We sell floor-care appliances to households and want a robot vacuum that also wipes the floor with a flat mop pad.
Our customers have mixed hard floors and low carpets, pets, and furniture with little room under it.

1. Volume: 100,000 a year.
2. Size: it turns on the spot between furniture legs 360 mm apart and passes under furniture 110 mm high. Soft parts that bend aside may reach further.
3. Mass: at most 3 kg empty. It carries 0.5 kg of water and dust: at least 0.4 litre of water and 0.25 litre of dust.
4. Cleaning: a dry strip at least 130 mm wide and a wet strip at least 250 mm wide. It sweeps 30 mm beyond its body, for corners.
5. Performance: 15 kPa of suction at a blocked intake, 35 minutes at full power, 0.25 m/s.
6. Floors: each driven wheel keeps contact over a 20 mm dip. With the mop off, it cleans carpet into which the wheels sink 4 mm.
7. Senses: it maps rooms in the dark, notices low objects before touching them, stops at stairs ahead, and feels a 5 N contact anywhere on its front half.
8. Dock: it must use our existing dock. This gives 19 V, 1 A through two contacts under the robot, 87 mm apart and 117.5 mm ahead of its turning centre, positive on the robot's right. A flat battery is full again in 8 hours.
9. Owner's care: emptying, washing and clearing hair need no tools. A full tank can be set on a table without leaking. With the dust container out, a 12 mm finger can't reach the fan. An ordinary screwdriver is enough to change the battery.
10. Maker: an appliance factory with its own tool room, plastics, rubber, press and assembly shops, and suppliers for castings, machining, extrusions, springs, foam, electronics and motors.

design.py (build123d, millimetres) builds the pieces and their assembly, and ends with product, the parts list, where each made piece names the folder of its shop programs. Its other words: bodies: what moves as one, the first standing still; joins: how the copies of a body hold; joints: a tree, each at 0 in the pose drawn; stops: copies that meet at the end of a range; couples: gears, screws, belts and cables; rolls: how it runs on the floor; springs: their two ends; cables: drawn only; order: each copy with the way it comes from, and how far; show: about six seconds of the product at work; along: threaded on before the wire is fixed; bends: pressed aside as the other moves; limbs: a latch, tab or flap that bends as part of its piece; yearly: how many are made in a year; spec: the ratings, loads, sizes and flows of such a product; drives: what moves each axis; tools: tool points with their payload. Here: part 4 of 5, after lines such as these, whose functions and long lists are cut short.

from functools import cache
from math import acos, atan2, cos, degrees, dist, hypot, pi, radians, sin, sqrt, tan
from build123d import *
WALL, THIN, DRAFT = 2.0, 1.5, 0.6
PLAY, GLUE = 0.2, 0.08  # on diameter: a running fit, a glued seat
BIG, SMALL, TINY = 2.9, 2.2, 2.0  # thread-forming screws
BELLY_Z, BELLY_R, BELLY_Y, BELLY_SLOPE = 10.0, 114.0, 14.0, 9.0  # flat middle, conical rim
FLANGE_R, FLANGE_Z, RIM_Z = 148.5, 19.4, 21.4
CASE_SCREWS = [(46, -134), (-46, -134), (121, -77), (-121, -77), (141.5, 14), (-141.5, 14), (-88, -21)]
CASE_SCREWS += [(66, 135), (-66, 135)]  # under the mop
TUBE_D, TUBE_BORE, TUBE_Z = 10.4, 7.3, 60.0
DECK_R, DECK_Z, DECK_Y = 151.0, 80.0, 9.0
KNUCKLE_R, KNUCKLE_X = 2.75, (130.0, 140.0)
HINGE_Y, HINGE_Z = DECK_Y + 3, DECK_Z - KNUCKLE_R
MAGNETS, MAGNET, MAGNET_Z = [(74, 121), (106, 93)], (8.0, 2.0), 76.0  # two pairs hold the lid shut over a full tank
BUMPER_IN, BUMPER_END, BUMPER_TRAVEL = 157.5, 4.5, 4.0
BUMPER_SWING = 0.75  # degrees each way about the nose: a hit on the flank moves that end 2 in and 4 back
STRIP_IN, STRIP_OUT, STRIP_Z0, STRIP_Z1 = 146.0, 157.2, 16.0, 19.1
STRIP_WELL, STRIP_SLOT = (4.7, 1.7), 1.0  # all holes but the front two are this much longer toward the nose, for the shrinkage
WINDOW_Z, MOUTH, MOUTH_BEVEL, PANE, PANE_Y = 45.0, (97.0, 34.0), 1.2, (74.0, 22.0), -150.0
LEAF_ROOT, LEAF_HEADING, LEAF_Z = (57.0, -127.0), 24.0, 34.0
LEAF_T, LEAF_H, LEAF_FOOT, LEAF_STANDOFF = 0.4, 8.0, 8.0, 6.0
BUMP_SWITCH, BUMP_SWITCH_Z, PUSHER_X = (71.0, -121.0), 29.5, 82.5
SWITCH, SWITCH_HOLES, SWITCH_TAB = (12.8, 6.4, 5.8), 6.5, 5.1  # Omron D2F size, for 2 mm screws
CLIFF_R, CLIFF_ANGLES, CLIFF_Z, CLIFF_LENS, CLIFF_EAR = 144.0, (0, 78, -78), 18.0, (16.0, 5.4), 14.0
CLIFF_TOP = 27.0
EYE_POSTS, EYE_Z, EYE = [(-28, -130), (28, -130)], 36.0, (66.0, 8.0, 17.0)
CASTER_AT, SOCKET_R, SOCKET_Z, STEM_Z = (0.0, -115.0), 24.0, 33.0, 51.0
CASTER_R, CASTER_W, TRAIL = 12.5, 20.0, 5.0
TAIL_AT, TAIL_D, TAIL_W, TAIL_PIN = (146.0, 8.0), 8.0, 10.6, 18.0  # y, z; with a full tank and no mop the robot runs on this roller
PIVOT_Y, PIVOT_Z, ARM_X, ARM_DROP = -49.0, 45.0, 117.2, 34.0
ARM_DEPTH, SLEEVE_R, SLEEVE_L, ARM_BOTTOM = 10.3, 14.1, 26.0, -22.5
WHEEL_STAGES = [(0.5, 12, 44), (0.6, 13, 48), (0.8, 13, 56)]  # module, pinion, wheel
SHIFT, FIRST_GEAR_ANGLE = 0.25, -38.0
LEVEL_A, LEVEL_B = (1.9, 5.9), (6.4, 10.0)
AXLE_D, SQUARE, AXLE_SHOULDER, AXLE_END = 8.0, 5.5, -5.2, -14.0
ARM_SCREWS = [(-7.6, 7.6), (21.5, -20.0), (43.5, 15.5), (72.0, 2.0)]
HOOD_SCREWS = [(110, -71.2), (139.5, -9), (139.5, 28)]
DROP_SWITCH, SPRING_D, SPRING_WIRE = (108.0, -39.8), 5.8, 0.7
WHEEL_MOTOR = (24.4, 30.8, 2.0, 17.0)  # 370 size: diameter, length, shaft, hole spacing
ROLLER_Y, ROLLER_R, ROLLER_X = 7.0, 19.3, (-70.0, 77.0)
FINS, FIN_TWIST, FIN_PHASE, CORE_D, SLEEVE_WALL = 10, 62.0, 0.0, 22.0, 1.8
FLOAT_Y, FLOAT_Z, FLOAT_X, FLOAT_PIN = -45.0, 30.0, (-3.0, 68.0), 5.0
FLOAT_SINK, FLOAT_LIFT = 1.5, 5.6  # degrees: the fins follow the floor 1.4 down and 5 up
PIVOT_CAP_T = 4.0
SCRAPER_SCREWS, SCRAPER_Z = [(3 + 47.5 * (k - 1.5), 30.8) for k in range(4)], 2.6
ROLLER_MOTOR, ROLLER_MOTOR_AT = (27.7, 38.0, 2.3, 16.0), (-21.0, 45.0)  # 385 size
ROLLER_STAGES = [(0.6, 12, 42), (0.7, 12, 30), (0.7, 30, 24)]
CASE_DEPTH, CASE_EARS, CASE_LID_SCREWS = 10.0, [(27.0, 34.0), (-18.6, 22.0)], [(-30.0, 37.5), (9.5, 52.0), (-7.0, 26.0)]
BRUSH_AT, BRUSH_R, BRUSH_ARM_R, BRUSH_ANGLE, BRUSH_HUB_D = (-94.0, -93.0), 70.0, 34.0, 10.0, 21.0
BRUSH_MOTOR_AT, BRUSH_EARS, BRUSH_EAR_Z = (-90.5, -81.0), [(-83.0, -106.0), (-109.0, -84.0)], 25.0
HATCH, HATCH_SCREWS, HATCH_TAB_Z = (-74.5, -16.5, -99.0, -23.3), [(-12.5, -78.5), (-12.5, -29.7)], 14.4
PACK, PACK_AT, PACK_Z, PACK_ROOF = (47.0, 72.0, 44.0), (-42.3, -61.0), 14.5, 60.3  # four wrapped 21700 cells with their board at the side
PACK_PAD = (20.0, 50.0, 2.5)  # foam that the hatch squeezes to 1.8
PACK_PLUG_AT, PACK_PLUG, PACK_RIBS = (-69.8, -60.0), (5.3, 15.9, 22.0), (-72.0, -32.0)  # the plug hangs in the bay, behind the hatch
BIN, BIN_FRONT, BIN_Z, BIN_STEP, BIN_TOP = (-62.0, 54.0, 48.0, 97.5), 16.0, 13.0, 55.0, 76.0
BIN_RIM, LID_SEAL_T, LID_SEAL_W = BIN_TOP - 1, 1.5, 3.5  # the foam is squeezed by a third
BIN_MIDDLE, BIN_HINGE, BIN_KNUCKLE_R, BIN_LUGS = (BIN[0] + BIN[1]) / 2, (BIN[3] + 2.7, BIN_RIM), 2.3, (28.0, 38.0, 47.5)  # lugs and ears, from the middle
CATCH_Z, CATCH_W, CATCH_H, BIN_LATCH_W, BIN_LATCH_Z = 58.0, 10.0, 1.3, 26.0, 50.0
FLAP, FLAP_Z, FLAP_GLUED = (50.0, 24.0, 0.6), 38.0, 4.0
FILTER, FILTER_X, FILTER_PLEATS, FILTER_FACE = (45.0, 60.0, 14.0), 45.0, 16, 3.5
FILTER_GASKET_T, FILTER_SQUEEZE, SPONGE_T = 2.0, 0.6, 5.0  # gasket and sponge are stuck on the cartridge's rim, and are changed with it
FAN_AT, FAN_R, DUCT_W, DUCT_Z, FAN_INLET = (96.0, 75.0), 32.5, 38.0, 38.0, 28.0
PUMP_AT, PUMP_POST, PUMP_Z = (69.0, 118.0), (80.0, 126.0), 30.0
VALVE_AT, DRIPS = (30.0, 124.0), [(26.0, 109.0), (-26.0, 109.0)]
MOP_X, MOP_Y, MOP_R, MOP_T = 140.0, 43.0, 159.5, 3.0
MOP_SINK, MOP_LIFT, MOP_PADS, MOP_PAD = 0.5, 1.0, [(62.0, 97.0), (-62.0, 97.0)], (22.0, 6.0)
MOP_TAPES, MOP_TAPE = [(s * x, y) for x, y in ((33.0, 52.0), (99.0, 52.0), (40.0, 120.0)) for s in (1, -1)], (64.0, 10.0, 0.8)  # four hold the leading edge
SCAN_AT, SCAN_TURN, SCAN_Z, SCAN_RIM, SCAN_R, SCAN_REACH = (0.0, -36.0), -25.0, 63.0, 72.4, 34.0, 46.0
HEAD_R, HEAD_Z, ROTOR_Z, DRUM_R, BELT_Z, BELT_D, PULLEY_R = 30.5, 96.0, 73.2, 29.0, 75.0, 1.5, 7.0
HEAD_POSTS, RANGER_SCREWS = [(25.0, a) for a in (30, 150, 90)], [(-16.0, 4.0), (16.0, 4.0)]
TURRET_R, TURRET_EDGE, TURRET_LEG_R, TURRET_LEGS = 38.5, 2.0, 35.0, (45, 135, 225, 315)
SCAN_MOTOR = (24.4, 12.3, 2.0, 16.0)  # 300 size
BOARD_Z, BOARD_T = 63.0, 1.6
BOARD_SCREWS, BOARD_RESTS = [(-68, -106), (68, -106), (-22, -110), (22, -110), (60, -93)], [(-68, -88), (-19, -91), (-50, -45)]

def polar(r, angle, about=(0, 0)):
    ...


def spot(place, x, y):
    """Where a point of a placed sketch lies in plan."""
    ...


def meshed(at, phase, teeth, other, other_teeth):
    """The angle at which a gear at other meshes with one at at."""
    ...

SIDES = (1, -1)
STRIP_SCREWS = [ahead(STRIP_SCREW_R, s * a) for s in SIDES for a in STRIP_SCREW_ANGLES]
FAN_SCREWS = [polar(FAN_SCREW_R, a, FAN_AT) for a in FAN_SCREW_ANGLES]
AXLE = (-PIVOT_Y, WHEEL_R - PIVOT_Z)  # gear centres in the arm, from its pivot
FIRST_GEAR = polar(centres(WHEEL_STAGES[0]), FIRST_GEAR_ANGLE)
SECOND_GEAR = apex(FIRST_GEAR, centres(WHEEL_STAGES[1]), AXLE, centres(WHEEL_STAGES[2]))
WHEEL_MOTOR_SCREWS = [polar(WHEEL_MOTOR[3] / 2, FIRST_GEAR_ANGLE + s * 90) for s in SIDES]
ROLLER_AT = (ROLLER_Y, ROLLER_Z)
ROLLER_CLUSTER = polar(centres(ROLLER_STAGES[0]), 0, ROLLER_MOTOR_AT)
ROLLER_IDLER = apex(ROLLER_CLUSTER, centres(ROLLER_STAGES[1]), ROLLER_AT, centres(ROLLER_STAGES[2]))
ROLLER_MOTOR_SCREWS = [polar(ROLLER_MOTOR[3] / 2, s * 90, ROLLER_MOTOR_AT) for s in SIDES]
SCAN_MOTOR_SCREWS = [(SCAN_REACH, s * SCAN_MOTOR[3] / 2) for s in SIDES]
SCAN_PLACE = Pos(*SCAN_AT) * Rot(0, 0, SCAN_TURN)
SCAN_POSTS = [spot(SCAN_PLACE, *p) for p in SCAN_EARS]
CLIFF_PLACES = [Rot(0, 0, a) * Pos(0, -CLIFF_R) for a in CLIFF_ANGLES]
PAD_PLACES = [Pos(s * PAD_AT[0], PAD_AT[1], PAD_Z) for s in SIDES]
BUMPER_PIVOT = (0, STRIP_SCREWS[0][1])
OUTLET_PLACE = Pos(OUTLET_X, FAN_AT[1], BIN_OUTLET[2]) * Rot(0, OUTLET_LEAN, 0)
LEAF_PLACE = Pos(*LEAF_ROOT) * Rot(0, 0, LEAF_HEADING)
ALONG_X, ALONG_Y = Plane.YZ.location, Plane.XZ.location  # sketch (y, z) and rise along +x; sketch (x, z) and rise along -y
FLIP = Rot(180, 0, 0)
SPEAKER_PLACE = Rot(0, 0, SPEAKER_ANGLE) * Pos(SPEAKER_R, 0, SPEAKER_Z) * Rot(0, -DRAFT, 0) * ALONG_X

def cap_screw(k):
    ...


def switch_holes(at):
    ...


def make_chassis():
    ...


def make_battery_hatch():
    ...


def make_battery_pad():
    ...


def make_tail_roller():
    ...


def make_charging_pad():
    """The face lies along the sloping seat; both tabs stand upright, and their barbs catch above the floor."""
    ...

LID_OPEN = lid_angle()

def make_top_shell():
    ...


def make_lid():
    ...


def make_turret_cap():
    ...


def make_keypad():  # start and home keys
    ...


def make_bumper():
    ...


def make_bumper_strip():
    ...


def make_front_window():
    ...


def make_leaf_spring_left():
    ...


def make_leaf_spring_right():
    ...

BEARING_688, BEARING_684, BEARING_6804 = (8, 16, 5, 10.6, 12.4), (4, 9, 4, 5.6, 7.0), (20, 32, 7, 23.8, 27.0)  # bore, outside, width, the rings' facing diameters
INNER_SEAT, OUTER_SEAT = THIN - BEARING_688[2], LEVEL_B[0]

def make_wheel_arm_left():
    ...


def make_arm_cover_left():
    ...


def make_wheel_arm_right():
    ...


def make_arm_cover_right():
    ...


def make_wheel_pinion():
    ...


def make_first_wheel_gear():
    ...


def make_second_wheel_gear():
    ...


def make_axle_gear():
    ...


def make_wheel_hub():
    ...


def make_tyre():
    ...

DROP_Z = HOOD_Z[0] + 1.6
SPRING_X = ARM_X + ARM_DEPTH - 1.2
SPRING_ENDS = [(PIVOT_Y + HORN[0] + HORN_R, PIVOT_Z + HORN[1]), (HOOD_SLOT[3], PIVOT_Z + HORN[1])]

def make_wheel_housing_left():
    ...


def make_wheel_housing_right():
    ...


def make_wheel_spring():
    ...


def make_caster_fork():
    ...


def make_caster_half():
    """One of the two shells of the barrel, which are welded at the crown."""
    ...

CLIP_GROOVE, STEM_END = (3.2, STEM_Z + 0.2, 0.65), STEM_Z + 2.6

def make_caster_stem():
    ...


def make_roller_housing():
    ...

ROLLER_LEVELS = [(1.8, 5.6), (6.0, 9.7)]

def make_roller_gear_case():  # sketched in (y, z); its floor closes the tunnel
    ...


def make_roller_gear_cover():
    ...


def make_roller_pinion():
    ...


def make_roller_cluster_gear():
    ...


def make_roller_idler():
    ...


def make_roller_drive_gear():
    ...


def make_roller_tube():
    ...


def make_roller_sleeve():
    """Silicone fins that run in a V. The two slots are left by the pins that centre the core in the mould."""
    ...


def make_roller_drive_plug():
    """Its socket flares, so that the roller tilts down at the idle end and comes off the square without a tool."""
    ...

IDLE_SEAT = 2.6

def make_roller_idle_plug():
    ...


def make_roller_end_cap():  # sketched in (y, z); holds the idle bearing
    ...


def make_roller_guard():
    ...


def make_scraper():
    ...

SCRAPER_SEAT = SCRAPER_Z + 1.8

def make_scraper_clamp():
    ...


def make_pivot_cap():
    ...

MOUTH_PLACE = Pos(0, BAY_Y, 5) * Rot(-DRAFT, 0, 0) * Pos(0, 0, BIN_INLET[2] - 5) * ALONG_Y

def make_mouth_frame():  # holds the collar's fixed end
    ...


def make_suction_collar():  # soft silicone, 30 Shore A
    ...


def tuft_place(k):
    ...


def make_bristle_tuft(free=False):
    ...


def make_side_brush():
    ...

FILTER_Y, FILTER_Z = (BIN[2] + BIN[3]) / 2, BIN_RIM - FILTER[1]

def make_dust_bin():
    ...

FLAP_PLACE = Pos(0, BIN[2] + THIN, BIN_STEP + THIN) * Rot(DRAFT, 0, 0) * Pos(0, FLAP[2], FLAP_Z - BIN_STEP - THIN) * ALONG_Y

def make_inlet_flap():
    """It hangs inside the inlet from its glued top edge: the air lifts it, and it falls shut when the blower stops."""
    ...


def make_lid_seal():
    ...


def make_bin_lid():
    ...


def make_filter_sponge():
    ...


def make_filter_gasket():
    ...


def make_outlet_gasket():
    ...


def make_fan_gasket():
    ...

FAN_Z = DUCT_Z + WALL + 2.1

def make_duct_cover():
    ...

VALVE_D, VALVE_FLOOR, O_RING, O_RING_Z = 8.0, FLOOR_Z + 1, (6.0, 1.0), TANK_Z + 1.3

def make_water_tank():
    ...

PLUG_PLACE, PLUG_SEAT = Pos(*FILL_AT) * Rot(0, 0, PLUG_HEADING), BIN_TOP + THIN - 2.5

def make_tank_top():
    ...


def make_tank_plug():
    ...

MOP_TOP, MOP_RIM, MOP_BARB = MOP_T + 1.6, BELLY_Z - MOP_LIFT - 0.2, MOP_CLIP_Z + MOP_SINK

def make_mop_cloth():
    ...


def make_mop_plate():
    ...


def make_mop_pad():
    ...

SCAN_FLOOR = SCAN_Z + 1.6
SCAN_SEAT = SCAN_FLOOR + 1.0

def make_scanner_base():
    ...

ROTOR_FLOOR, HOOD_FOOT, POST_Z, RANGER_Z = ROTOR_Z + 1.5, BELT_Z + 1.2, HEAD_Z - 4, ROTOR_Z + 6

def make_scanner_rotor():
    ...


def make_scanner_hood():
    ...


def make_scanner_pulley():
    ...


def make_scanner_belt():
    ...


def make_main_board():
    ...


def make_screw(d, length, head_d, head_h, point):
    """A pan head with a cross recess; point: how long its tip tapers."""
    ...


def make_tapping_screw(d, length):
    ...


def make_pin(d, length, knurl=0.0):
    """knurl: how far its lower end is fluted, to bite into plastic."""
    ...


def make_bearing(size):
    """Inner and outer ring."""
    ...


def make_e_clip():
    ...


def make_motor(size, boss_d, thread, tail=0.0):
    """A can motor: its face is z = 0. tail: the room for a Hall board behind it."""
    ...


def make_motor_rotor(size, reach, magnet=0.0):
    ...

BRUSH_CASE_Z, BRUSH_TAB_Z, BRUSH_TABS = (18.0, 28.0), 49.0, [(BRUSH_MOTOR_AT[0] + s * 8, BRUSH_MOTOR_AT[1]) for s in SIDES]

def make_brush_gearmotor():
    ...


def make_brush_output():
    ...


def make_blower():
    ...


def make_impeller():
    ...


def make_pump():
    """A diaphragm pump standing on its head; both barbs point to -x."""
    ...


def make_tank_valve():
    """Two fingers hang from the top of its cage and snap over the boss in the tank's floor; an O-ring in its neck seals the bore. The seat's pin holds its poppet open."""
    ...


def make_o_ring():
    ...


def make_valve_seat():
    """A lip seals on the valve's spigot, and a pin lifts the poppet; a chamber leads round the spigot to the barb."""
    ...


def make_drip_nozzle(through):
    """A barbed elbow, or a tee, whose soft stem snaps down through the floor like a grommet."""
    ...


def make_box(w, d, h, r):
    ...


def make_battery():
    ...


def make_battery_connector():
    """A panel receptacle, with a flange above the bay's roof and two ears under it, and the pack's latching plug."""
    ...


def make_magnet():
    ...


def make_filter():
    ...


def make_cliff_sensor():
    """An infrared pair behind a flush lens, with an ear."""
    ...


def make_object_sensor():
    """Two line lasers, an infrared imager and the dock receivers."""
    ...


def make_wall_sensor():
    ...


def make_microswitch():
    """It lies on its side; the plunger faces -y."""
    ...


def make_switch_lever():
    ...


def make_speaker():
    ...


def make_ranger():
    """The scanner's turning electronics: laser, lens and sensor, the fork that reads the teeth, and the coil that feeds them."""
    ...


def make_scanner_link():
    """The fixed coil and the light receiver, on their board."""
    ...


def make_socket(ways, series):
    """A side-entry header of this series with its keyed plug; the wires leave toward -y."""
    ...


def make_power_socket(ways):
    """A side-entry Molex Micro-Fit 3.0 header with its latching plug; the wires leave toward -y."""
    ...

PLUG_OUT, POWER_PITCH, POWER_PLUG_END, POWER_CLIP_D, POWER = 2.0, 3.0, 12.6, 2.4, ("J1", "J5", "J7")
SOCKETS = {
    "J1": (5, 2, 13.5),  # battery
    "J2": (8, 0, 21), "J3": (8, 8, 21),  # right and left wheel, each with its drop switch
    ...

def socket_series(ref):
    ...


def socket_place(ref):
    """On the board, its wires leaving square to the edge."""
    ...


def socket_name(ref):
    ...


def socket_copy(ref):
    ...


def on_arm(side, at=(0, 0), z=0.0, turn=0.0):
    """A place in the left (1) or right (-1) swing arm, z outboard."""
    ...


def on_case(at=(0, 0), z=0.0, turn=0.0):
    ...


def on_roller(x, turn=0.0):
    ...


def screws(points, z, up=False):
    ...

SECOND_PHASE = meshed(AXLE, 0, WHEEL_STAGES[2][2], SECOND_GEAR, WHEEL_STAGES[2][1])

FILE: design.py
FIRST_PHASE = meshed(SECOND_GEAR, SECOND_PHASE, WHEEL_STAGES[1][2], FIRST_GEAR, WHEEL_STAGES[1][1])
MOTOR_PHASE = meshed(FIRST_GEAR, FIRST_PHASE, WHEEL_STAGES[0][2], (0, 0), WHEEL_STAGES[0][1])
IDLER_PHASE = meshed(ROLLER_AT, 0, ROLLER_STAGES[2][2], ROLLER_IDLER, ROLLER_STAGES[2][1])
CLUSTER_PHASE = meshed(ROLLER_IDLER, IDLER_PHASE, ROLLER_STAGES[1][2], ROLLER_CLUSTER, ROLLER_STAGES[1][1])
PINION_PHASE = meshed(ROLLER_CLUSTER, CLUSTER_PHASE, ROLLER_STAGES[0][2], ROLLER_MOTOR_AT, ROLLER_STAGES[0][1])
BRUSH_PLACE = Pos(*BRUSH_AT) * Rot(0, 0, BRUSH_ANGLE)
ROLLER_MIDDLE = sum(ROLLER_X) / 2
FILTER_PLACE = Pos(FILTER_X, FILTER_Y, FILTER_Z) * Rot(0, DRAFT, 0) * Pos(0, 0, FILTER[1] / 2) * ALONG_X  # its clean face, which leans like its seat
BUMP_SWITCHES, DROP_SWITCHES = ([Pos(x, y, z), Pos(-x, y, z + SWITCH[2]) * Rot(0, 180, 0)] for (x, y), z in ((BUMP_SWITCH, BUMP_SWITCH_Z), (DROP_SWITCH, DROP_Z)))
CASTER_AXLE = (CASTER_AT[0], CASTER_AT[1] - TRAIL, CASTER_R)

if __name__ == "__main__":
    big, long_big, short_big, small, long_small, switch_screw = (make_tapping_screw(*size) for size in ((BIG, 9.5), (BIG, 13), (BIG, 6.5), (SMALL, 6.5), (SMALL, 9.5), (TINY, 10)))
    m3, m2_5, m2 = make_screw(3, 5, 5.6, 2.4, 0.35), make_screw(2.5, 4, 5, 2.1, 0.3), make_screw(2, 4, 4, 1.6, 0.25)
    inner_688, outer_688 = make_bearing(BEARING_688)
    inner_684, outer_684 = make_bearing(BEARING_684)
    inner_6804, outer_6804 = make_bearing(BEARING_6804)
    seats_688 = [on_arm(s, AXLE, z) for s in SIDES for z in (INNER_SEAT, OUTER_SEAT)] + [on_case(ROLLER_AT, ROLLER_LEVELS[1][0])]
    idle_seat = on_roller(ROLLER_X[0] - IDLE_SEAT - BEARING_684[2])
    wheel_motor, wheel_rotor = make_motor(WHEEL_MOTOR, 6.4, 3, tail=1), make_motor_rotor(WHEEL_MOTOR, LEVEL_B[1] - 0.5, magnet=12)
    pinion, first, second, spring = make_wheel_pinion(), make_first_wheel_gear(), make_second_wheel_gear(), make_wheel_spring()
    gear_pin, hinge_pin, tuft, cap, cliff, switch = make_pin(2, 12, LEVEL_A[0] - 0.3), make_pin(2, 20, 6), make_bristle_tuft(), make_pivot_cap(), make_cliff_sensor(), make_microswitch()
    lever, tape, mop_pad = make_switch_lever(), make_box(*MOP_TAPE, 2), make_mop_pad()
    sockets = {socket_name(ref): make_power_socket(ways) if ref in POWER else make_socket(ways, socket_series(ref)) for ref, (ways, _, _) in SOCKETS.items()}
    plugged = lambda name: [Pos(0, 0, BOARD_Z + BOARD_T) * socket_place(ref) * sockets[name] for ref in SOCKETS if socket_name(ref) == name]
    magnet, here = make_magnet(), Location()
    assembly = Compound(children=[
        here * make_chassis(),  # Chassis-1
        here * make_battery_hatch(),  # Battery hatch-1
        *[p * big for p in screws(HATCH_SCREWS, HATCH_TAB_Z - THIN, up=True)],  # Hatch screw
        Pos(*PACK_AT, PACK_Z) * make_battery(),  # Battery-1
        Pos(*PACK_AT, PACK_ROOF - PACK_PAD[2]) * make_battery_pad(),  # Battery pad-1
        Pos(*PACK_PLUG_AT) * make_battery_connector(),  # Battery connector-1
        *[p * make_charging_pad() for p in PAD_PLACES],  # Charging pad
        here * make_top_shell(),  # Top shell-1
        *[p * big for p in screws(CASE_SCREWS, TUBE_Z - WALL, up=True)],  # Case screw
        here * make_lid(),  # Lid-1
        *[Pos(*p, z) * magnet for z in (MAGNET_Z - MAGNET[1], MAGNET_Z + PLAY) for p in MAGNETS],  # Lid magnet
        *[Pos(middle + s * (x + 0.9), *at) * Rot(0, s * 90, 0) * hinge_pin for middle, x, at in ((0, KNUCKLE_X[0], (HINGE_Y, HINGE_Z)), (BIN_MIDDLE, BIN_LUGS[0], BIN_HINGE)) for s in SIDES],  # Hinge pin
        Pos(*SCAN_AT) * make_turret_cap(),  # Turret cap-1
        *[p * big for p in screws([polar(TURRET_LEG_R, a, SCAN_AT) for a in TURRET_LEGS], DECK_Z - WALL, up=True)],  # Turret screw
        here * make_keypad(),  # Keypad-1
        here * make_bumper(),  # Bumper-1
        here * make_bumper_strip(),  # Bumper strip-1
        *[p * small for p in screws(STRIP_SCREWS, STRIP_Z0 + STRIP_WELL[1], up=True)],  # Strip screw
        Pos(0, PANE_Y + THIN, WINDOW_Z) * ALONG_Y * make_front_window(),  # Front window-1
        here * make_wall_sensor(),  # Wall sensor-1
        Pos(0, 0, LEAF_Z) * LEAF_PLACE * make_leaf_spring_left(),  # Left leaf spring-1
        Pos(-LEAF_ROOT[0], LEAF_ROOT[1], LEAF_Z) * Rot(0, 0, -LEAF_HEADING) * make_leaf_spring_right(),  # Right leaf spring-1
        *[p * short_big for p in screws([(s * LEAF_ROOT[0], LEAF_ROOT[1]) for s in SIDES], LEAF_Z + LEAF_T)],  # Leaf screw
        *[p * switch for p in BUMP_SWITCHES],  # Bumper switch
        *[p * lever for p in BUMP_SWITCHES],  # Bumper switch lever
        *[p * switch for p in DROP_SWITCHES],  # Drop switch
        *[p * lever for p in DROP_SWITCHES],  # Drop switch lever
        *[p * switch_screw for (x, y), z in ((BUMP_SWITCH, BUMP_SWITCH_Z), (DROP_SWITCH, DROP_Z)) for s in SIDES for p in screws(switch_holes((s * x, y)), z + SWITCH[2])],  # Switch screw
        *[p * cliff for p in CLIFF_PLACES],  # Cliff sensor
        *[p * Pos(CLIFF_EAR, 0, CLIFF_TOP + THIN) * small for p in CLIFF_PLACES],  # Cliff screw
        here * make_object_sensor(),  # Object sensor-1
        *[p * big for p in screws(EYE_POSTS, EYE_Z + WALL)],  # Sensor screw
        SPEAKER_PLACE * make_speaker(),  # Speaker-1
        Pos(*CASTER_AT) * make_caster_fork(),  # Caster fork-1
        Pos(*CASTER_AT) * make_caster_stem(),  # Caster stem-1
        Pos(*CASTER_AT, CLIP_GROOVE[1]) * make_e_clip(),  # Caster clip-1
        *[Pos(*CASTER_AXLE) * Rot(0, s * 90, 0) * make_caster_half() for s in SIDES],  # Caster half
        Pos(*CASTER_AXLE) * ALONG_X * Pos(0, 0, -13) * make_pin(3, 26, 2.5),  # Caster pin-1
        Pos(0, *TAIL_AT) * ALONG_X * make_tail_roller(),  # Tail roller-1
        Pos(TAIL_PIN / 2, *TAIL_AT) * Rot(0, -90, 0) * make_pin(2, TAIL_PIN, 3),  # Tail pin-1
        on_arm(1) * make_wheel_arm_left(),  # Left wheel arm-1
        on_arm(-1) * FLIP * make_wheel_arm_right(),  # Right wheel arm-1
        on_arm(1) * make_arm_cover_left(),  # Left arm cover-1
        on_arm(-1) * FLIP * make_arm_cover_right(),  # Right arm cover-1
        *[on_arm(s, p, ARM_DEPTH + THIN) * small for s in SIDES for p in ARM_SCREWS],  # Arm screw
        *[on_arm(s, turn=FIRST_GEAR_ANGLE + s * 90) * wheel_motor for s in SIDES],  # Wheel motor
        *[on_arm(s, turn=MOTOR_PHASE) * wheel_rotor for s in SIDES],  # Wheel motor rotor
        *[on_arm(s, p, THIN) * m3 for s in SIDES for p in WHEEL_MOTOR_SCREWS],  # Wheel motor screw
        *[on_arm(s, turn=MOTOR_PHASE) * pinion for s in SIDES],  # Wheel pinion
        *[on_arm(s, FIRST_GEAR, turn=FIRST_PHASE) * first for s in SIDES],  # First wheel gear
        *[on_arm(s, SECOND_GEAR, turn=SECOND_PHASE) * second for s in SIDES],  # Second wheel gear
        *[on_arm(s, AXLE) * make_axle_gear() for s in SIDES],  # Axle gear
        *[p * gear_pin for p in [on_arm(s, at) for s in SIDES for at in (FIRST_GEAR, SECOND_GEAR)] + [on_case(at) for at in (ROLLER_CLUSTER, ROLLER_IDLER)]],  # Gear pin
        *[p * inner_688 for p in seats_688],  # Axle bearing inner
        *[p * outer_688 for p in seats_688],  # Axle bearing outer
        *[on_arm(s, AXLE) * make_wheel_hub() for s in SIDES],  # Wheel hub
        *[on_arm(s, AXLE) * make_tyre() for s in SIDES],  # Tyre
        *[on_arm(s, AXLE, AXLE_END - 1.7) * FLIP * big for s in SIDES],  # Wheel screw
        here * make_wheel_housing_left(),  # Left wheel housing-1
        here * make_wheel_housing_right(),  # Right wheel housing-1
        *[p * big for p in screws([(s * x, y) for s in SIDES for x, y in HOOD_SCREWS], PIVOT_Z + WALL)],  # Housing screw
        *[Pos(s * SPRING_X, *SPRING_ENDS[1]) * ALONG_Y * spring for s in SIDES],  # Wheel spring
        here * make_roller_housing(),  # Roller housing-1
        *[Pos(*cap_screw(k), FLOAT_Z + FLOAT_PIN / 2 + PLAY) * cap for k in (0, 1)],  # Pivot cap
        *[p * long_big for p in screws([cap_screw(k) for k in (0, 1)], FLOAT_Z + FLOAT_PIN / 2 + PLAY + PIVOT_CAP_T)],  # Pivot screw
        on_case() * make_roller_gear_case(),  # Roller gear case-1
        on_case() * make_roller_gear_cover(),  # Roller gear cover-1
        *[p * small for p in [on_case(at, THIN) for at in CASE_EARS] + [on_case(at, CASE_DEPTH + THIN) for at in CASE_LID_SCREWS]],  # Gear case screw
        on_case(ROLLER_MOTOR_AT, turn=90) * make_motor(ROLLER_MOTOR, 10, 2.5),  # Roller motor-1
        on_case(ROLLER_MOTOR_AT, turn=PINION_PHASE) * make_motor_rotor(ROLLER_MOTOR, ROLLER_LEVELS[1][1]),  # Roller motor rotor-1
        *[on_case(p, THIN) * m2_5 for p in ROLLER_MOTOR_SCREWS],  # Roller motor screw
        on_case(ROLLER_MOTOR_AT, turn=PINION_PHASE) * make_roller_pinion(),  # Roller pinion-1
        on_case(ROLLER_CLUSTER, turn=CLUSTER_PHASE) * make_roller_cluster_gear(),  # Roller cluster gear-1
        on_case(ROLLER_IDLER, turn=IDLER_PHASE) * make_roller_idler(),  # Roller idler-1
        on_case(ROLLER_AT) * make_roller_drive_gear(),  # Roller drive gear-1
        on_roller(ROLLER_MIDDLE) * make_roller_tube(),  # Roller tube-1
        on_roller(ROLLER_MIDDLE, FIN_PHASE) * make_roller_sleeve(),  # Roller sleeve-1
        on_roller(ROLLER_X[1]) * FLIP * make_roller_drive_plug(),  # Roller drive plug-1
        on_roller(ROLLER_X[0]) * make_roller_idle_plug(),  # Roller idle plug-1
        idle_seat * inner_684,  # Idle bearing inner-1
        idle_seat * outer_684,  # Idle bearing outer-1
        ALONG_X * make_roller_end_cap(),  # Roller end cap-1
        here * make_roller_guard(),  # Roller guard-1
        here * make_scraper(),  # Scraper-1
        here * make_scraper_clamp(),  # Scraper clamp-1
        *[p * small for p in screws(SCRAPER_SCREWS, SCRAPER_SEAT, up=True)],  # Scraper screw
        MOUTH_PLACE * make_suction_collar(),  # Suction collar-1
        MOUTH_PLACE * make_mouth_frame(),  # Mouth frame-1
        here * make_brush_gearmotor(),  # Side brush gearmotor-1
        BRUSH_PLACE * make_brush_output(),  # Side brush shaft-1
        *[p * big for p in screws(BRUSH_EARS, BRUSH_EAR_Z + WALL)],  # Gearmotor screw
        BRUSH_PLACE * make_side_brush(),  # Side brush-1
        *[BRUSH_PLACE * tuft_place(k) * tuft for k in range(3)],  # Bristle tuft
        here * make_dust_bin(),  # Dust bin-1
        here * make_bin_lid(),  # Bin lid-1
        Pos(0, 0, BIN_TOP - LID_SEAL_T) * make_lid_seal(),  # Lid seal-1
        FLAP_PLACE * make_inlet_flap(),  # Inlet flap-1
        FILTER_PLACE * Pos(0, 0, -FILTER[2]) * make_filter(),  # Fine filter-1
        FILTER_PLACE * make_filter_gasket(),  # Filter gasket-1
        FILTER_PLACE * Pos(0, 0, -FILTER[2] - SPONGE_T) * make_filter_sponge(),  # Filter sponge-1
        OUTLET_PLACE * ALONG_X * make_outlet_gasket(),  # Outlet gasket-1
        here * make_duct_cover(),  # Duct cover-1
        Pos(*FAN_AT, DUCT_Z + WALL) * make_fan_gasket(),  # Fan gasket-1
        Pos(*FAN_AT) * make_blower(),  # Blower-1
        Pos(*FAN_AT) * make_impeller(),  # Impeller-1
        *[p * long_big for p in screws(FAN_SCREWS, FAN_Z + WALL)],  # Blower screw
        here * make_water_tank(),  # Water tank-1
        here * make_tank_top(),  # Tank top-1
        PLUG_PLACE * make_tank_plug(),  # Tank plug-1
        Pos(*VALVE_AT) * make_tank_valve(),  # Tank valve-1
        Pos(*VALVE_AT, O_RING_Z) * make_o_ring(),  # Valve O-ring-1
        Pos(*VALVE_AT) * make_valve_seat(),  # Valve seat-1
        Pos(*PUMP_AT) * make_pump(),  # Water pump-1
        Pos(*PUMP_POST, PUMP_Z + WALL) * big,  # Pump screw-1
        Pos(*DRIPS[0]) * make_drip_nozzle(True),  # Drip tee-1
        Pos(*DRIPS[1]) * make_drip_nozzle(False),  # Drip elbow-1
        here * make_mop_plate(),  # Mop plate-1
        *[Pos(*p, MOP_TOP) * mop_pad for p in MOP_PADS],  # Mop pad
        *[Pos(*p, MOP_T) * tape for p in MOP_TAPES],  # Hook-and-loop tape
        here * make_mop_cloth(),  # Mop cloth-1
        SCAN_PLACE * make_scanner_base(),  # Scanner base-1
        *[p * small for p in screws(SCAN_POSTS, SCAN_RIM - 1.8, up=True)],  # Scanner screw
        SCAN_PLACE * make_scanner_link(),  # Scanner link-1
        Pos(*SCAN_AT, SCAN_SEAT) * inner_6804,  # Scanner bearing inner-1
        Pos(*SCAN_AT, SCAN_SEAT) * outer_6804,  # Scanner bearing outer-1
        Pos(*SCAN_AT) * make_scanner_rotor(),  # Scanner rotor-1
        Pos(*SCAN_AT) * make_ranger(),  # Ranging module-1
        Pos(*SCAN_AT) * make_scanner_hood(),  # Scanner hood-1
        *[Pos(*SCAN_AT) * p * small for p in screws(RANGER_SCREWS, RANGER_Z + 1.2) + screws([polar(*q) for q in HEAD_POSTS], POST_Z + THIN)],  # Head screw
        SCAN_PLACE * Pos(SCAN_REACH, 0, SCAN_Z) * Rot(0, 0, 90) * make_motor(SCAN_MOTOR, 6.2, 2),  # Scanner motor-1
        SCAN_PLACE * Pos(SCAN_REACH, 0, SCAN_Z) * make_motor_rotor(SCAN_MOTOR, BELT_Z + 1.5 - SCAN_Z),  # Scanner motor rotor-1
        *[SCAN_PLACE * p * m2 for p in screws(SCAN_MOTOR_SCREWS, SCAN_FLOOR)],  # Scanner motor screw
        SCAN_PLACE * Pos(SCAN_REACH, 0) * make_scanner_pulley(),  # Scanner pulley-1
        SCAN_PLACE * Pos(0, 0, BELT_Z) * make_scanner_belt(),  # Scanner belt-1
        Pos(0, 0, BOARD_Z) * make_main_board(),  # Main board-1
        *[p * long_small for p in screws(BOARD_SCREWS, BOARD_Z + BOARD_T)],  # Board screw
        *plugged("Socket 2-way"),  # Socket 2-way
        *plugged("Socket 3-way"),  # Socket 3-way
        *plugged("Socket 4-way"),  # Socket 4-way
        *plugged("Socket 5-way"),  # Socket 5-way
        *plugged("Socket 8-way"),  # Socket 8-way
        *plugged("GH socket 2-way"),  # GH socket 2-way
        *plugged("ZH socket 2-way"),  # ZH socket 2-way
        *plugged("ZE socket 2-way"),  # ZE socket 2-way
        *plugged("CLIK-Mate socket 2-way"),  # CLIK-Mate socket 2-way
        *plugged("Power socket 2-way"),  # Power socket 2-way
        *plugged("Power socket 4-way"),  # Power socket 4-way
        *plugged("Power socket 5-way"),  # Power socket 5-way
    ])


# ---- The product
def copies(name, *numbers):
    return [f"{name}-{n}" for n in numbers or (1,)]


def made(name, material, finish, **more):
    return {name: {"folder": name.lower().replace(" ", "_"), "material": material, "finish": finish, **more}}


def bought(names, what, **more):
    return {name: {"bought": what, **more} for name in ([names] if isinstance(names, str) else names)}


def motor_threads(size, d, pitch):
    return [{"male": False, "d": d, "pitch": pitch, "from": [s * size[3] / 2, 0, 0], "to": [s * size[3] / 2, 0, -4]} for s in SIDES]


def put(names, way=(0, 0, 1), travel=30, **more):
    return {"put": [names] if isinstance(names, str) else names, "from": list(way), "travel": travel, **more}


def group(name, *steps):
    return {"group": name, "steps": [{"put": [steps[0]] if isinstance(steps[0], str) else steps[0]}, *steps[1:]]}


def hinge(name, on, moves, at, axis, **more):
    return {"name": name, "type": "hinge", "on": on, "moves": moves, "at": list(at), "axis": list(axis), **more}


X, Y, Z, DOWN = (1, 0, 0), (0, 1, 0), (0, 0, 1), (0, 0, -1)
BLACK, SHELL, GREY, WHITE, SMOKE = "#262626 plastic", "#303030 plastic", "#6e6e6e plastic", "#e8e6df plastic", "#1a1a1a plastic"
POM, STEEL = "acetal (POM)", "zinc steel"
WHEEL_UNIT, ROLLER_UNIT = "DC motor 370, 14.4 V 5000 rpm 0.4 A, with eight-pole Hall encoder", "DC motor 385, 14.4 V 9500 rpm 1 A"
SWITCH_UNIT = "microswitch with leaf lever, 30 V 0.1 A"
BLOWER_UNIT, BRUSH_UNIT, SCAN_UNIT = "brushless motor with blower and driver, 14.4 V 55 W 25 kPa", "DC motor with 55:1 spur gearbox, 14.4 V 2 W 180 rpm", "DC motor 300, 5 V 0.3 W"

pieces = {
    **made("Chassis", "PC-ABS", BLACK), **made("Battery hatch", "ABS V0", BLACK), **made("Battery pad", "foam", "black foam"), **made("Charging pad", "brass C260", "nickel"),
    **made("Top shell", "ABS", SHELL), **made("Lid", "ABS", SHELL), **made("Turret cap", "ABS", SHELL), **made("Keypad", "silicone", "dark grey rubber"),
    **made("Bumper", "PC-ABS", SHELL), **made("Bumper strip", "ABS", BLACK), **made("Front window", "PC", "#08080a plastic"),
    **made("Left leaf spring", "stainless spring steel 301", "stainless steel", flexible=True), **made("Right leaf spring", "stainless spring steel 301", "stainless steel", flexible=True),
    **made("Caster fork", "PA6", "#111111 plastic"), **made("Caster half", POM, "#111111 plastic"), **made("Caster stem", "cold-heading steel C10C", STEEL), **made("Tail roller", POM, "#111111 plastic"),
    **{k: v for side in ("Left", "Right") for k, v in {**made(f"{side} wheel arm", "PA6-GF30", "#555555 plastic"), **made(f"{side} arm cover", "PA6-GF30", "#555555 plastic"), **made(f"{side} wheel housing", "ABS", BLACK)}.items()},
    **made("Wheel pinion", POM, WHITE), **made("First wheel gear", "PA6", WHITE), **made("Second wheel gear", POM, WHITE), **made("Axle gear", "PA6", WHITE),
    **made("Wheel hub", "ABS", BLACK), **made("Tyre", "TPU", "#484848 rubber"), **made("Wheel spring", "spring steel", "steel"),
    **made("Roller housing", "ABS", BLACK), **made("Pivot cap", POM, BLACK), **made("Roller gear case", POM, BLACK), **made("Roller gear cover", "ABS", BLACK),
    **made("Roller pinion", POM, WHITE), **made("Roller cluster gear", "PA6", WHITE), **made("Roller idler", POM, WHITE), **made("Roller drive gear", "PA6", WHITE),
    **made("Roller tube", "aluminium 6063-T6", "aluminium"), **made("Roller sleeve", "silicone", "#00b5bd rubber"), **made("Roller drive plug", "ABS", BLACK), **made("Roller idle plug", "ABS", BLACK), **made("Roller end cap", POM, BLACK),
    **made("Roller guard", "ABS", GREY), **made("Scraper", "TPU", "#1c1c1c rubber"), **made("Scraper clamp", "ABS", GREY), **made("Suction collar", "silicone", "black rubber"), **made("Mouth frame", "ABS", BLACK),
    **made("Side brush", "TPU", "#505050 plastic"),
    **made("Dust bin", "ABS", "clear"), **made("Bin lid", "ABS", "clear"), **made("Lid seal", "foam", "black foam"), **made("Filter sponge", "foam", "black foam"), **made("Outlet gasket", "foam", "black foam"), **made("Fan gasket", "foam", "black foam"),
    **made("Filter gasket", "foam", "black foam"), **made("Inlet flap", "rubber", "black rubber"),
    **made("Duct cover", "ABS", BLACK), **made("Water tank", "ABS", "clear"), **made("Tank top", "ABS", "clear"), **made("Tank plug", "silicone", "#00b5bd rubber"),
    **made("Mop plate", "ABS", BLACK), **made("Mop pad", "foam", "black foam"), **made("Mop cloth", "fabric", "#c4c4c4 fabric"),
    **made("Scanner base", "ABS", BLACK), **made("Scanner rotor", "ABS", BLACK), **made("Scanner hood", "ABS", SMOKE), **made("Scanner pulley", POM, BLACK),
    **made("Main board", "FR4", "green"),
    **bought(["Case screw", "Sensor screw", "Wheel screw", "Housing screw", "Gearmotor screw", "Pump screw", "Turret screw"], "TAPPING 2.9x9.5"),
    **bought("Hatch screw", "TAPPING 2.9x9.5", finish="blackened steel"), **bought("Leaf screw", "TAPPING 2.9x6.5"), **bought(["Blower screw", "Pivot screw"], "TAPPING 2.9x13"),
    **bought("Strip screw", "TAPPING 2.2x6.5", finish="blackened steel"), **bought(["Cliff screw", "Arm screw", "Gear case screw", "Scraper screw", "Scanner screw", "Head screw"], "TAPPING 2.2x6.5"),
    **bought("Board screw", "TAPPING 2.2x9.5"), **bought("Switch screw", "TAPPING 2x10"),
    **bought("Wheel motor screw", "ISO7045 M3x5"), **bought("Roller motor screw", "ISO7045 M2.5x4"), **bought("Scanner motor screw", "ISO7045 M2x4"),  # each with a locking patch
    **bought("Gear pin", "hardened pin 2 x 12, knurled at one end", finish="steel", material="steel", grams=0.3), **bought("Hinge pin", "pin 2 x 20, knurled at one end", finish="steel", material="steel", grams=0.5),
    **bought("Tail pin", "pin 2 x 18, knurled at one end", finish="steel", material="steel", grams=0.4),
    **bought("Caster pin", "pin 3 x 26, knurled at one end", finish="steel", material="steel", grams=1.4), **bought("Lid magnet", "MAGNET 8x2"), **bought("Valve O-ring", "ORING 6x1"), **bought("Caster clip", "DIN6799 3.2"),
    **bought(["Axle bearing inner", "Axle bearing outer"], "BEARING 688"), **bought(["Idle bearing inner", "Idle bearing outer"], "BEARING 684"), **bought(["Scanner bearing inner", "Scanner bearing outer"], "BEARING 6804"),
    **bought("Wheel motor", WHEEL_UNIT, finish=STEEL, material="steel", grams=38, threads=motor_threads(WHEEL_MOTOR, 3, 0.5)), **bought("Wheel motor rotor", WHEEL_UNIT, finish="steel", material="steel", grams=17),

    **bought("Roller motor", ROLLER_UNIT, finish=STEEL, material="steel", grams=54, threads=motor_threads(ROLLER_MOTOR, 2.5, 0.45)), **bought("Roller motor rotor", ROLLER_UNIT, finish="steel", material="steel", grams=26),
    **bought("Scanner motor", SCAN_UNIT, finish=STEEL, material="steel", grams=16, threads=motor_threads(SCAN_MOTOR, 2, 0.4)), **bought("Scanner motor rotor", SCAN_UNIT, finish="steel", material="steel", grams=6),
    **bought("Side brush gearmotor", BRUSH_UNIT, finish="#b9bcc0 plastic", material="plastic", grams=42), **bought("Side brush shaft", BRUSH_UNIT, finish=WHITE, material=POM, grams=2),
    **bought("Blower", BLOWER_UNIT, finish=BLACK, material="PBT-GF30", grams=105), **bought("Impeller", BLOWER_UNIT, finish=GREY, material="PBT-GF30", grams=30),
    **bought("Battery", "lithium-ion battery pack 4S 21700, 14.4 V 4500 mAh, with protection board and thermistor", finish="#1f7fd6 plastic", material="plastic", grams=305),
    **bought("Battery connector", "panel-mount latching connector with plug, 5-way, 3 mm pitch, 8.5 A a contact", finish=BLACK, material="PA6", grams=3),
    **bought("Water pump", "diaphragm water pump with check valves, 5 V 0.8 W", finish=WHITE, material="plastic", grams=22),
    **bought("Tank valve", "poppet valve for water tanks, 8 mm", finish=WHITE, material=POM, grams=1), **bought("Valve seat", "valve socket with 2 mm hose barb", finish="grey rubber", material="silicone", grams=1),
    **bought("Drip tee", "barbed tee nozzle, 85 Shore A, 2 mm hose", finish=WHITE, material="TPU", grams=0.3), **bought("Drip elbow", "barbed elbow nozzle, 85 Shore A, 2 mm hose", finish=WHITE, material="TPU", grams=0.3),
    **bought("Fine filter", "pleated HEPA filter cartridge 45 x 60 x 14", finish="white", material="paper", grams=12),
    **bought("Bristle tuft", "tuft of nylon bristles, 0.15 mm filament", finish="#161616 plastic", material="PA6", grams=0.2, flexible=True),
    **bought("Hook-and-loop tape", "hook-and-loop tape, 10 mm", finish="black fabric", material="fabric", grams=0.5),
    **bought("Cliff sensor", "infrared cliff sensor module, 3.3 V", finish="#c9c9c9 plastic", material="PC", grams=3),
    **bought("Wall sensor", "infrared wall sensor module, 3.3 V", finish=SMOKE, material="PC", grams=3),
    **bought("Object sensor", "line-laser object sensor with dock receivers, 5 V 0.6 W", finish=SMOKE, material="PC", grams=16),
    **bought(["Bumper switch", "Drop switch"], SWITCH_UNIT, finish=BLACK, material="PBT-GF30", grams=0.6),
    **bought(["Bumper switch lever", "Drop switch lever"], SWITCH_UNIT, finish="stainless steel", material="stainless spring steel 301", grams=0.1, flexible=True),
    **bought("Speaker", "speaker 28 mm, 8 ohm 1 W", finish=BLACK, material="ABS", grams=7),
    **bought("Ranging module", "laser ranging module with optical fork and receiving coil, 5 V 1 W", finish="#1d5c34 plastic", material="PC", grams=24),
    **bought("Scanner link", "wireless power coil and optical data receiver, 5 V", finish="#1d5c34 plastic", material="ABS", grams=8),
    **bought("Scanner belt", "round belt 1.5 mm, 204 long", finish="black rubber", material="rubber NBR", grams=0.4),  # stretched by 8% to 220.5
    **{k: v for n in (2, 3, 4, 5, 8) for k, v in bought(f"Socket {n}-way", f"JST PH connector, {n}-way header with plug, 2 A", finish=WHITE, material="PA6", grams=0.15 * n).items()},
    **{k: v for maker, series, amps in (("JST", "GH", 1), ("JST", "ZH", 1), ("JST", "ZE", 2), ("Molex", "CLIK-Mate", 3))
       for k, v in bought(f"{series} socket 2-way", f"{maker} {series} connector, 2-way header with plug, {amps} A", finish=WHITE, material="PA6", grams=0.3).items()},
    **{k: v for n in (2, 4, 5) for k, v in bought(f"Power socket {n}-way", f"Micro-Fit 3.0 connector, {n}-way header with plug, 8.5 A", finish=BLACK, material="PA6", grams=0.5 * n).items()},
}

bodies, joints, joins, couples, drives, stops, springs, benches = {"frame": ["Chassis-1"]}, [], [], [], [], [], [], []
for n, side, name in ((1, 1, "left"), (2, -1, "right")):
    arm, cover, housing = (f"{name.title()} {part}-1" for part in ("wheel arm", "arm cover", "wheel housing"))
    pair, out, inward = (2 * n - 1, 2 * n), (side, 0, 0), (-side, 0, 0)
    motor, rotor, pinion, first, second, axle, hub, tyre = (f"{part}-{n}" for part in ("Wheel motor", "Wheel motor rotor", "Wheel pinion", "First wheel gear", "Second wheel gear", "Axle gear", "Wheel hub", "Tyre"))
    inner, outer, pins, arm_screws = copies("Axle bearing inner", *pair), copies("Axle bearing outer", *pair), copies("Gear pin", *pair), copies("Arm screw", *range(4 * n - 3, 4 * n + 1))
    axis_at = lambda at: tuple(on_arm(side, at, LEVEL_A[1]).position)
    bodies |= {f"{name} arm": [arm, cover, motor, *outer, *pins, *arm_screws, *copies("Wheel motor screw", *pair)], f"{name} wheel": [axle, hub, tyre, *inner, f"Wheel screw-{n}"],
               f"{name} second gear": [second], f"{name} first gear": [first], f"{name} rotor": [rotor, pinion]}
    joints += [hinge(f"{name} suspension", "frame", f"{name} arm", axis_at((0, 0)), X, range=[-ARM_DROP, 0], lifted=True)]
    joints += [hinge(f"{name} {part}", f"{name} arm", f"{name} {part}", axis_at(at), X) for part, at in (("wheel", AXLE), ("second gear", SECOND_GEAR), ("first gear", FIRST_GEAR), ("rotor", (0, 0)))]
    couples += [{"follows": f"{name} {follows}", "drive": f"{name} {drive}", "ratio": -stage[2] / stage[1], "between": between} for follows, drive, stage, between in
                (("second gear", "wheel", WHEEL_STAGES[2], [second, axle]), ("first gear", "second gear", WHEEL_STAGES[1], [first, second]), ("rotor", "first gear", WHEEL_STAGES[0], [pinion, first]))]
    drives += [{"joint": f"{name} wheel", "by": [motor, rotor], "rated": 0.2, "peak": 0.9, "speed": 510}]
    stops += [{"joint": f"{name} suspension", "at": 0, "between": [arm, housing]}, {"joint": f"{name} suspension", "at": -ARM_DROP, "between": [arm, "Chassis-1"]}]
    springs += [{"copy": f"Wheel spring-{n}", "from": ["frame", [side * SPRING_X, *SPRING_ENDS[1]]], "to": [f"{name} arm", [side * SPRING_X, *SPRING_ENDS[0]]]}]
    # a moulded seat scatters between a push fit and a press; shoulders and covers shut each ring and pinion in either way
    joins += [[pinion, rotor, "press"], [tyre, hub, "overmould"], [outer[0], arm, "press"], [outer[1], cover, "press"], *([c, axle, "press"] for c in inner), *([c, arm, "press"] for c in pins)]
    benches += [group(f"{name} tyre", hub, {"put": [tyre], "in_place": "poured"}),  # injected over the hub in a second mould
                group(f"{name} cover", cover, put([inner[1], outer[1]], inward, 10)),
                group(f"{name} drive", arm, put([motor, rotor], inward, 40), put(copies("Wheel motor screw", *pair), out, 15), put(pinion, out, 12), put(pins, out, 15), put([inner[0], outer[0]], out, 18),
                      put(axle, out, 28), put(first, out, 14), put(second, out, 14), put(f"@{name} cover", out, 12), put(arm_screws, out, 12), put(f"@{name} tyre", inward, 40), put(f"Wheel screw-{n}", inward, 20))]

bodies |= {
    "caster": ["Caster fork-1", "Caster stem-1", "Caster clip-1", "Caster pin-1"], "caster roller": copies("Caster half", 1, 2), "tail roller": ["Tail roller-1"],
    "roller deck": ["Roller housing-1", "Roller gear case-1", "Roller gear cover-1", "Roller motor-1", "Roller end cap-1", "Idle bearing outer-1", "Axle bearing outer-5", "Roller guard-1", "Scraper-1", "Scraper clamp-1",
                    *copies("Gear pin", 5, 6), *copies("Gear case screw", *range(1, 6)), *copies("Roller motor screw", 1, 2), *copies("Scraper screw", *range(1, 5))],
    "roller": ["Roller drive gear-1", "Roller tube-1", "Roller sleeve-1", "Roller drive plug-1", "Roller idle plug-1", "Idle bearing inner-1", "Axle bearing inner-5"],
    "roller idler": ["Roller idler-1"], "roller cluster": ["Roller cluster gear-1"], "roller rotor": ["Roller motor rotor-1", "Roller pinion-1"],
    "side brush": ["Side brush shaft-1", "Side brush-1", *copies("Bristle tuft", 1, 2, 3)],
    "scanner head": ["Scanner rotor-1", "Scanner bearing inner-1", "Ranging module-1", "Scanner hood-1", *copies("Head screw", *range(1, 6))], "scanner motor": ["Scanner motor rotor-1", "Scanner pulley-1"],
    "impeller": ["Impeller-1"], "lid": ["Lid-1", *copies("Lid magnet", 3, 4)],
    "bumper": ["Bumper-1", "Bumper strip-1", "Front window-1", "Wall sensor-1", *copies("Strip screw", *range(1, 9))],
    "bin": ["Dust bin-1", "Inlet flap-1", "Fine filter-1", "Filter gasket-1", "Filter sponge-1", "Outlet gasket-1", *copies("Hinge pin", 3, 4)], "bin lid": ["Bin lid-1", "Lid seal-1"],
    "tank": ["Water tank-1", "Tank top-1", "Tank plug-1", "Tank valve-1", "Valve O-ring-1"],
    "mop": ["Mop plate-1", "Mop cloth-1", *copies("Mop pad", 1, 2), *copies("Hook-and-loop tape", *range(1, 7))],
}
BIN_OUT, BIN_OPEN, BIN_LATCH_OPEN, FLAP_OPEN = 100, 270.8, 4.4, 70
joints += [
    hinge("caster swivel", "frame", "caster", (*CASTER_AT, SOCKET_Z), Z), hinge("caster roller", "caster", "caster roller", CASTER_AXLE, X), hinge("tail roller", "frame", "tail roller", (0, *TAIL_AT), X),
    hinge("roller float", "frame", "roller deck", (sum(FLOAT_X) / 2, FLOAT_Y, FLOAT_Z), X, range=[-FLOAT_SINK, FLOAT_LIFT], holds_by="load", lifted=True),
    {"name": "mop float", "type": "slide", "on": "frame", "moves": "mop", "at": [0, MOP_PADS[0][1], BELLY_Z], "axis": list(Z), "range": [-MOP_SINK, MOP_LIFT], "holds_by": "load", "lifted": True},
    *(hinge(name, "roller deck", name, on_case(at, 4).position, X) for name, at in (("roller", ROLLER_AT), ("roller idler", ROLLER_IDLER), ("roller cluster", ROLLER_CLUSTER), ("roller rotor", ROLLER_MOTOR_AT))),
    hinge("side brush", "frame", "side brush", (*BRUSH_AT, BRUSH_CASE_Z[0]), Z), hinge("fan", "frame", "impeller", (*FAN_AT, FAN_Z + 15), Z),
    hinge("scanner", "frame", "scanner head", (*SCAN_AT, SCAN_RIM), Z), hinge("scanner motor", "frame", "scanner motor", (*spot(SCAN_PLACE, SCAN_REACH, 0), SCAN_Z), Z),
    # a hit on the flank swings the bumper about its nose; its far end stays on the front stop, so the near switch is pressed by 3
    {"name": "bumper", "type": "turn-slide", "on": "frame", "moves": "bumper", "at": [*BUMPER_PIVOT, RIM_Z], "axis": list(Y), "about": list(Z),
     "range": {"slide": [0, BUMPER_TRAVEL], "turn": [-BUMPER_SWING, BUMPER_SWING]}, "after": {"bumper.slide": BUMPER_TRAVEL / 2}},
    hinge("lid", "frame", "lid", (0, HINGE_Y, HINGE_Z), X, range=[0, LID_OPEN], holds_by="hand"),  # open, it leans past centre on its stop; shut, its magnets hold it
    *({"name": name, "type": "slide", "on": "frame", "moves": name, "at": at, "axis": list(Z), "range": [0, BIN_OUT], "comes_out": True, "holds_by": "hand", "after": {"lid": LID_OPEN}} for name, at in (("bin", [0, 70, BIN_TOP]), ("tank", [-60, 115, BIN_TOP]))),
    hinge("bin lid", "bin", "bin lid", (BIN_MIDDLE, *BIN_HINGE), (-1, 0, 0), range=[0, BIN_OPEN], holds_by="hand", after={"lid": LID_OPEN, "bin": BIN_OUT, "bin latch": BIN_LATCH_OPEN}),  # open, it lies against the bin's back
]
flap_root = FLAP[1] / 2 - FLAP_GLUED
limbs = [{"name": "bin latch", "of": "Bin lid-1", "box": [[BIN_MIDDLE - BIN_LATCH_W, BIN_FRONT - 3, BIN_LATCH_Z - 1], [BIN_MIDDLE + BIN_LATCH_W, BIN_FRONT, BIN_RIM]], "at": [BIN_MIDDLE, BIN_FRONT - 1, BIN_RIM], "axis": [-1, 0, 0], "range": [0, BIN_LATCH_OPEN]},
         {"name": "inlet flap", "of": "Inlet flap-1", "box": [[-FLAP[0], -FLAP[1], -1], [FLAP[0], flap_root, 1]], "at": list((FLAP_PLACE * Pos(0, flap_root)).position), "axis": list(X), "range": [0, FLAP_OPEN]}]
couples += [{"follows": follows, "drive": drive, "ratio": -stage[2] / stage[1], "between": between} for follows, drive, stage, between in (
    ("roller idler", "roller", ROLLER_STAGES[2], ["Roller idler-1", "Roller drive gear-1"]), ("roller cluster", "roller idler", ROLLER_STAGES[1], ["Roller cluster gear-1", "Roller idler-1"]),
    ("roller rotor", "roller cluster", ROLLER_STAGES[0], ["Roller pinion-1", "Roller cluster gear-1"]))]
couples += [{"follows": "scanner motor", "drive": "scanner", "between": ["Scanner pulley-1", "Scanner rotor-1"], "belt": "Scanner belt-1"}]
drives += [{"joint": "roller", "by": ["Roller motor-1", "Roller motor rotor-1"], "rated": 0.06, "peak": 0.3, "speed": 7800},
           {"joint": "side brush", "by": ["Side brush gearmotor-1", "Side brush shaft-1"], "rated": 0.03, "peak": 0.15, "speed": 1080},
           {"joint": "scanner", "by": ["Scanner motor-1", "Scanner motor rotor-1"], "rated": 0.002, "peak": 0.008, "speed": 1800},
           {"joint": "fan", "by": ["Blower-1", "Impeller-1"], "rated": 0.007, "peak": 0.014, "speed": 324000}]
stops += [{"joint": joint, "at": at, "between": [f"{a}-1", f"{b}-1"]} for joint, at, a, b in (
    ("roller float", -FLOAT_SINK, "Roller housing", "Chassis"), ("roller float", FLOAT_LIFT, "Roller gear case", "Top shell"), ("mop float", -MOP_SINK, "Mop plate", "Chassis"), ("mop float", MOP_LIFT, "Mop plate", "Chassis"),
    ("bumper.slide", 0, "Bumper", "Chassis"), ("bumper.slide", BUMPER_TRAVEL, "Bumper", "Chassis"), ("lid", 0, "Lid", "Top shell"), ("lid", LID_OPEN, "Lid", "Turret cap"))]
all_sockets = [socket_copy(ref) for ref in SOCKETS]
joins += [
    *([c, "Chassis-1", "snap"] for c in ("Charging pad-1", "Charging pad-2", "Mop plate-1", "Drip tee-1", "Drip elbow-1", "Battery connector-1")),  # the pads' barbs cut their own way through the slots
    ["Valve seat-1", "Chassis-1", "press"], ["Tail pin-1", "Chassis-1", "press"], *([c, "Chassis-1", "glue"] for c in ("Speaker-1", "Battery pad-1", "Mouth frame-1")), *([c, "Top shell-1", "glue"] for c in copies("Lid magnet", 1, 2)), *([c, "Lid-1", "glue"] for c in copies("Lid magnet", 3, 4)),
    *([c, "Top shell-1", "press"] for c in copies("Hinge pin", 1, 2)), ["Keypad-1", "Top shell-1", "press"], ["Front window-1", "Bumper-1", "glue"], ["Wall sensor-1", "Bumper-1", "glue"],
    ["Caster stem-1", "Caster fork-1", "press"], ["Caster pin-1", "Caster fork-1", "press"], ["Caster half-1", "Caster half-2", "weld"], ["Caster clip-1", "Caster stem-1", "snap"],
    *([c, "Roller gear case-1", "press"] for c in copies("Gear pin", 5, 6)), ["Axle bearing outer-5", "Roller gear cover-1", "press"], ["Axle bearing inner-5", "Roller drive gear-1", "press"], ["Roller pinion-1", "Roller motor rotor-1", "press"],
    ["Roller sleeve-1", "Roller tube-1", "overmould"], ["Roller drive plug-1", "Roller tube-1", "glue"], ["Roller idle plug-1", "Roller tube-1", "glue"], ["Idle bearing inner-1", "Roller idle plug-1", "press"], ["Idle bearing outer-1", "Roller end cap-1", "press"],
    ["Roller guard-1", "Roller housing-1", "snap"], ["Suction collar-1", "Mouth frame-1", "press"],
    ["Side brush-1", "Side brush shaft-1", "snap"], *(["Side brush-1", c, "overmould"] for c in copies("Bristle tuft", 1, 2, 3)),
    *([c, "Dust bin-1", "press"] for c in copies("Hinge pin", 3, 4)), ["Lid seal-1", "Bin lid-1", "glue"], ["Outlet gasket-1", "Dust bin-1", "glue"], ["Inlet flap-1", "Dust bin-1", "glue"], ["Filter gasket-1", "Fine filter-1", "glue"], ["Filter sponge-1", "Fine filter-1", "glue"],
    *([c, "Mop plate-1", "glue"] for c in copies("Mop pad", 1, 2)), ["Fan gasket-1", "Duct cover-1", "glue"], ["Tank top-1", "Water tank-1", "weld"], ["Tank plug-1", "Tank top-1", "press"], ["Tank valve-1", "Water tank-1", "snap"],
    *(j for c in copies("Hook-and-loop tape", *range(1, 7)) for j in ([c, "Mop plate-1", "glue"], [c, "Mop cloth-1", "sew"])),  # the hooks only catch in the cloth's loops, and it peels off for washing
    ["Scanner link-1", "Scanner base-1", "glue"], ["Scanner bearing outer-1", "Scanner base-1", "glue"], ["Scanner bearing inner-1", "Scanner rotor-1", "glue"], ["Scanner pulley-1", "Scanner motor rotor-1", "press"],
    *([c, "Main board-1", "solder"] for c in all_sockets),
]

LEFT, RIGHT, FRONT = X, (-1, 0, 0), (0, -1, 0)
order = [
    *benches,
    group("caster roller", "Caster half-2", put("Caster half-1", LEFT, 5)),
    group("caster", "Caster fork-1", put("Caster stem-1", DOWN, 50), put("@caster roller", DOWN), put("Caster pin-1", LEFT, 40)),
    group("roller", "Roller tube-1", {"put": ["Roller sleeve-1"], "in_place": "poured"}, put("Roller drive plug-1", LEFT, 12), put("Roller idle plug-1", RIGHT, 12),  # the sleeve is moulded over the tube
          put(["Idle bearing inner-1", "Idle bearing outer-1"], RIGHT, 8), put("Roller end cap-1", RIGHT, 10)),
    group("roller gear cover", "Roller gear cover-1", put(["Axle bearing inner-5", "Axle bearing outer-5"], RIGHT, 10)),
    group("roller drive", "Roller gear case-1", put(["Roller motor-1", "Roller motor rotor-1"], RIGHT, 14), put(copies("Roller motor screw", 1, 2), LEFT, 15), put(copies("Gear pin", 5, 6), LEFT, 15), put("Roller drive gear-1", LEFT, 20),
          put("Roller idler-1", LEFT, 12), put("Roller cluster gear-1", LEFT, 12), put("Roller pinion-1", LEFT, 8), put("@roller gear cover", LEFT, 10), put(copies("Gear case screw", 3, 4, 5), LEFT, 10)),
    group("mouth", "Mouth frame-1", put("Suction collar-1", FRONT, 8)),
    group("roller module", "Roller housing-1", put("@roller drive", LEFT, 50), put(copies("Gear case screw", 1, 2), LEFT, 20), put("@mouth", Y, 8)),
    group("guard", "Roller guard-1", put("Scraper-1", DOWN, 10), put("Scraper clamp-1", DOWN, 10), put(copies("Scraper screw", 1, 2, 3, 4), DOWN, 12)),
    group("side brush", copies("Bristle tuft", 1, 2, 3), {"put": ["Side brush-1"], "in_place": "poured"}),  # injected over the tufts
    group("scanner head", "Scanner rotor-1", put("Ranging module-1"), put(copies("Head screw", 1, 2), travel=20), put("Scanner hood-1"), put(copies("Head screw", 3, 4, 5), travel=12)),
    group("scanner", "Scanner base-1", put("Scanner link-1", DOWN, 14), put(["Scanner motor-1", "Scanner motor rotor-1"], DOWN, 16), put(copies("Scanner motor screw", 1, 2), travel=16), put("Scanner pulley-1", travel=12),
          put(["Scanner bearing inner-1", "Scanner bearing outer-1"], travel=12), put("@scanner head", travel=14), {"put": ["Scanner belt-1"], "in_place": "wound"}),  # the closed belt is stretched over both pulleys
    group("lid", "Lid-1", put(copies("Lid magnet", 3, 4), DOWN, 6)),
    group("top", "Top shell-1", put(copies("Lid magnet", 1, 2), travel=8), put("Turret cap-1", travel=10), put(copies("Turret screw", 1, 2, 3, 4), DOWN, 20), put("Keypad-1", DOWN, 10), put("@scanner", DOWN, 40), put(copies("Scanner screw", 1, 2, 3, 4), DOWN, 20),
          put("@lid", travel=12), put("Hinge pin-1", LEFT, 25), put("Hinge pin-2", RIGHT, 25)),
    group("bumper", "Bumper-1", put("Front window-1", FRONT, 15), put("Wall sensor-1", LEFT, 10)),
    group("board", "Main board-1", put(all_sockets, travel=8)),
    group("bin lid", "Bin lid-1", put("Lid seal-1", DOWN, 16)),
    group("filter", "Fine filter-1", put("Filter gasket-1", LEFT, 5), put("Filter sponge-1", RIGHT, 8)),
    group("bin", "Dust bin-1", {"put": ["Inlet flap-1"], "path": [[0, 8, 0], [0, 0, 55]]}, put("@filter", travel=65), put("@bin lid", travel=30), put("Hinge pin-3", LEFT, 25), put("Hinge pin-4", RIGHT, 25),
          put("Outlet gasket-1", LEFT, 6)),
    group("valve", "Tank valve-1", put("Valve O-ring-1", travel=10)),
    group("tank", "Water tank-1", put("@valve", DOWN, 10), put("Tank top-1", travel=12), put("Tank plug-1", travel=10)),
    group("mop", "Mop plate-1", put(copies("Mop pad", 1, 2), travel=14), put(copies("Hook-and-loop tape", *range(1, 7)), DOWN, 5), put("Mop cloth-1", DOWN, 8)),
    {"put": ["Chassis-1"]},
    put(copies("Charging pad", 1, 2), DOWN, 12), put("@caster", DOWN, 55), put("Caster clip-1", RIGHT, 8), put("Tail roller-1", DOWN, 15), put("Tail pin-1", LEFT, 22), put("Battery pad-1", DOWN, 60),
    put(["Drip tee-1", "Drip elbow-1", "Valve seat-1", "Battery connector-1"], travel=60),
    put(copies("Cliff sensor", 1, 2, 3), travel=50), put(copies("Cliff screw", 1, 2, 3), travel=45),
    put("@roller module", travel=60), put(copies("Pivot cap", 1, 2), travel=35), put(copies("Pivot screw", 1, 2), travel=40),
    put("@left drive", travel=70), put("@right drive", travel=70), put(["Left wheel housing-1", "Right wheel housing-1"], travel=35), put(copies("Housing screw", *range(1, 7)), travel=40), put(copies("Wheel spring", 1, 2), travel=12),
    *(put([f"{name} switch-{n}", f"{name} switch lever-{n}"], travel=50) for name in ("Bumper", "Drop") for n in (1, 2)), put(copies("Switch screw", *range(1, 9)), travel=50),
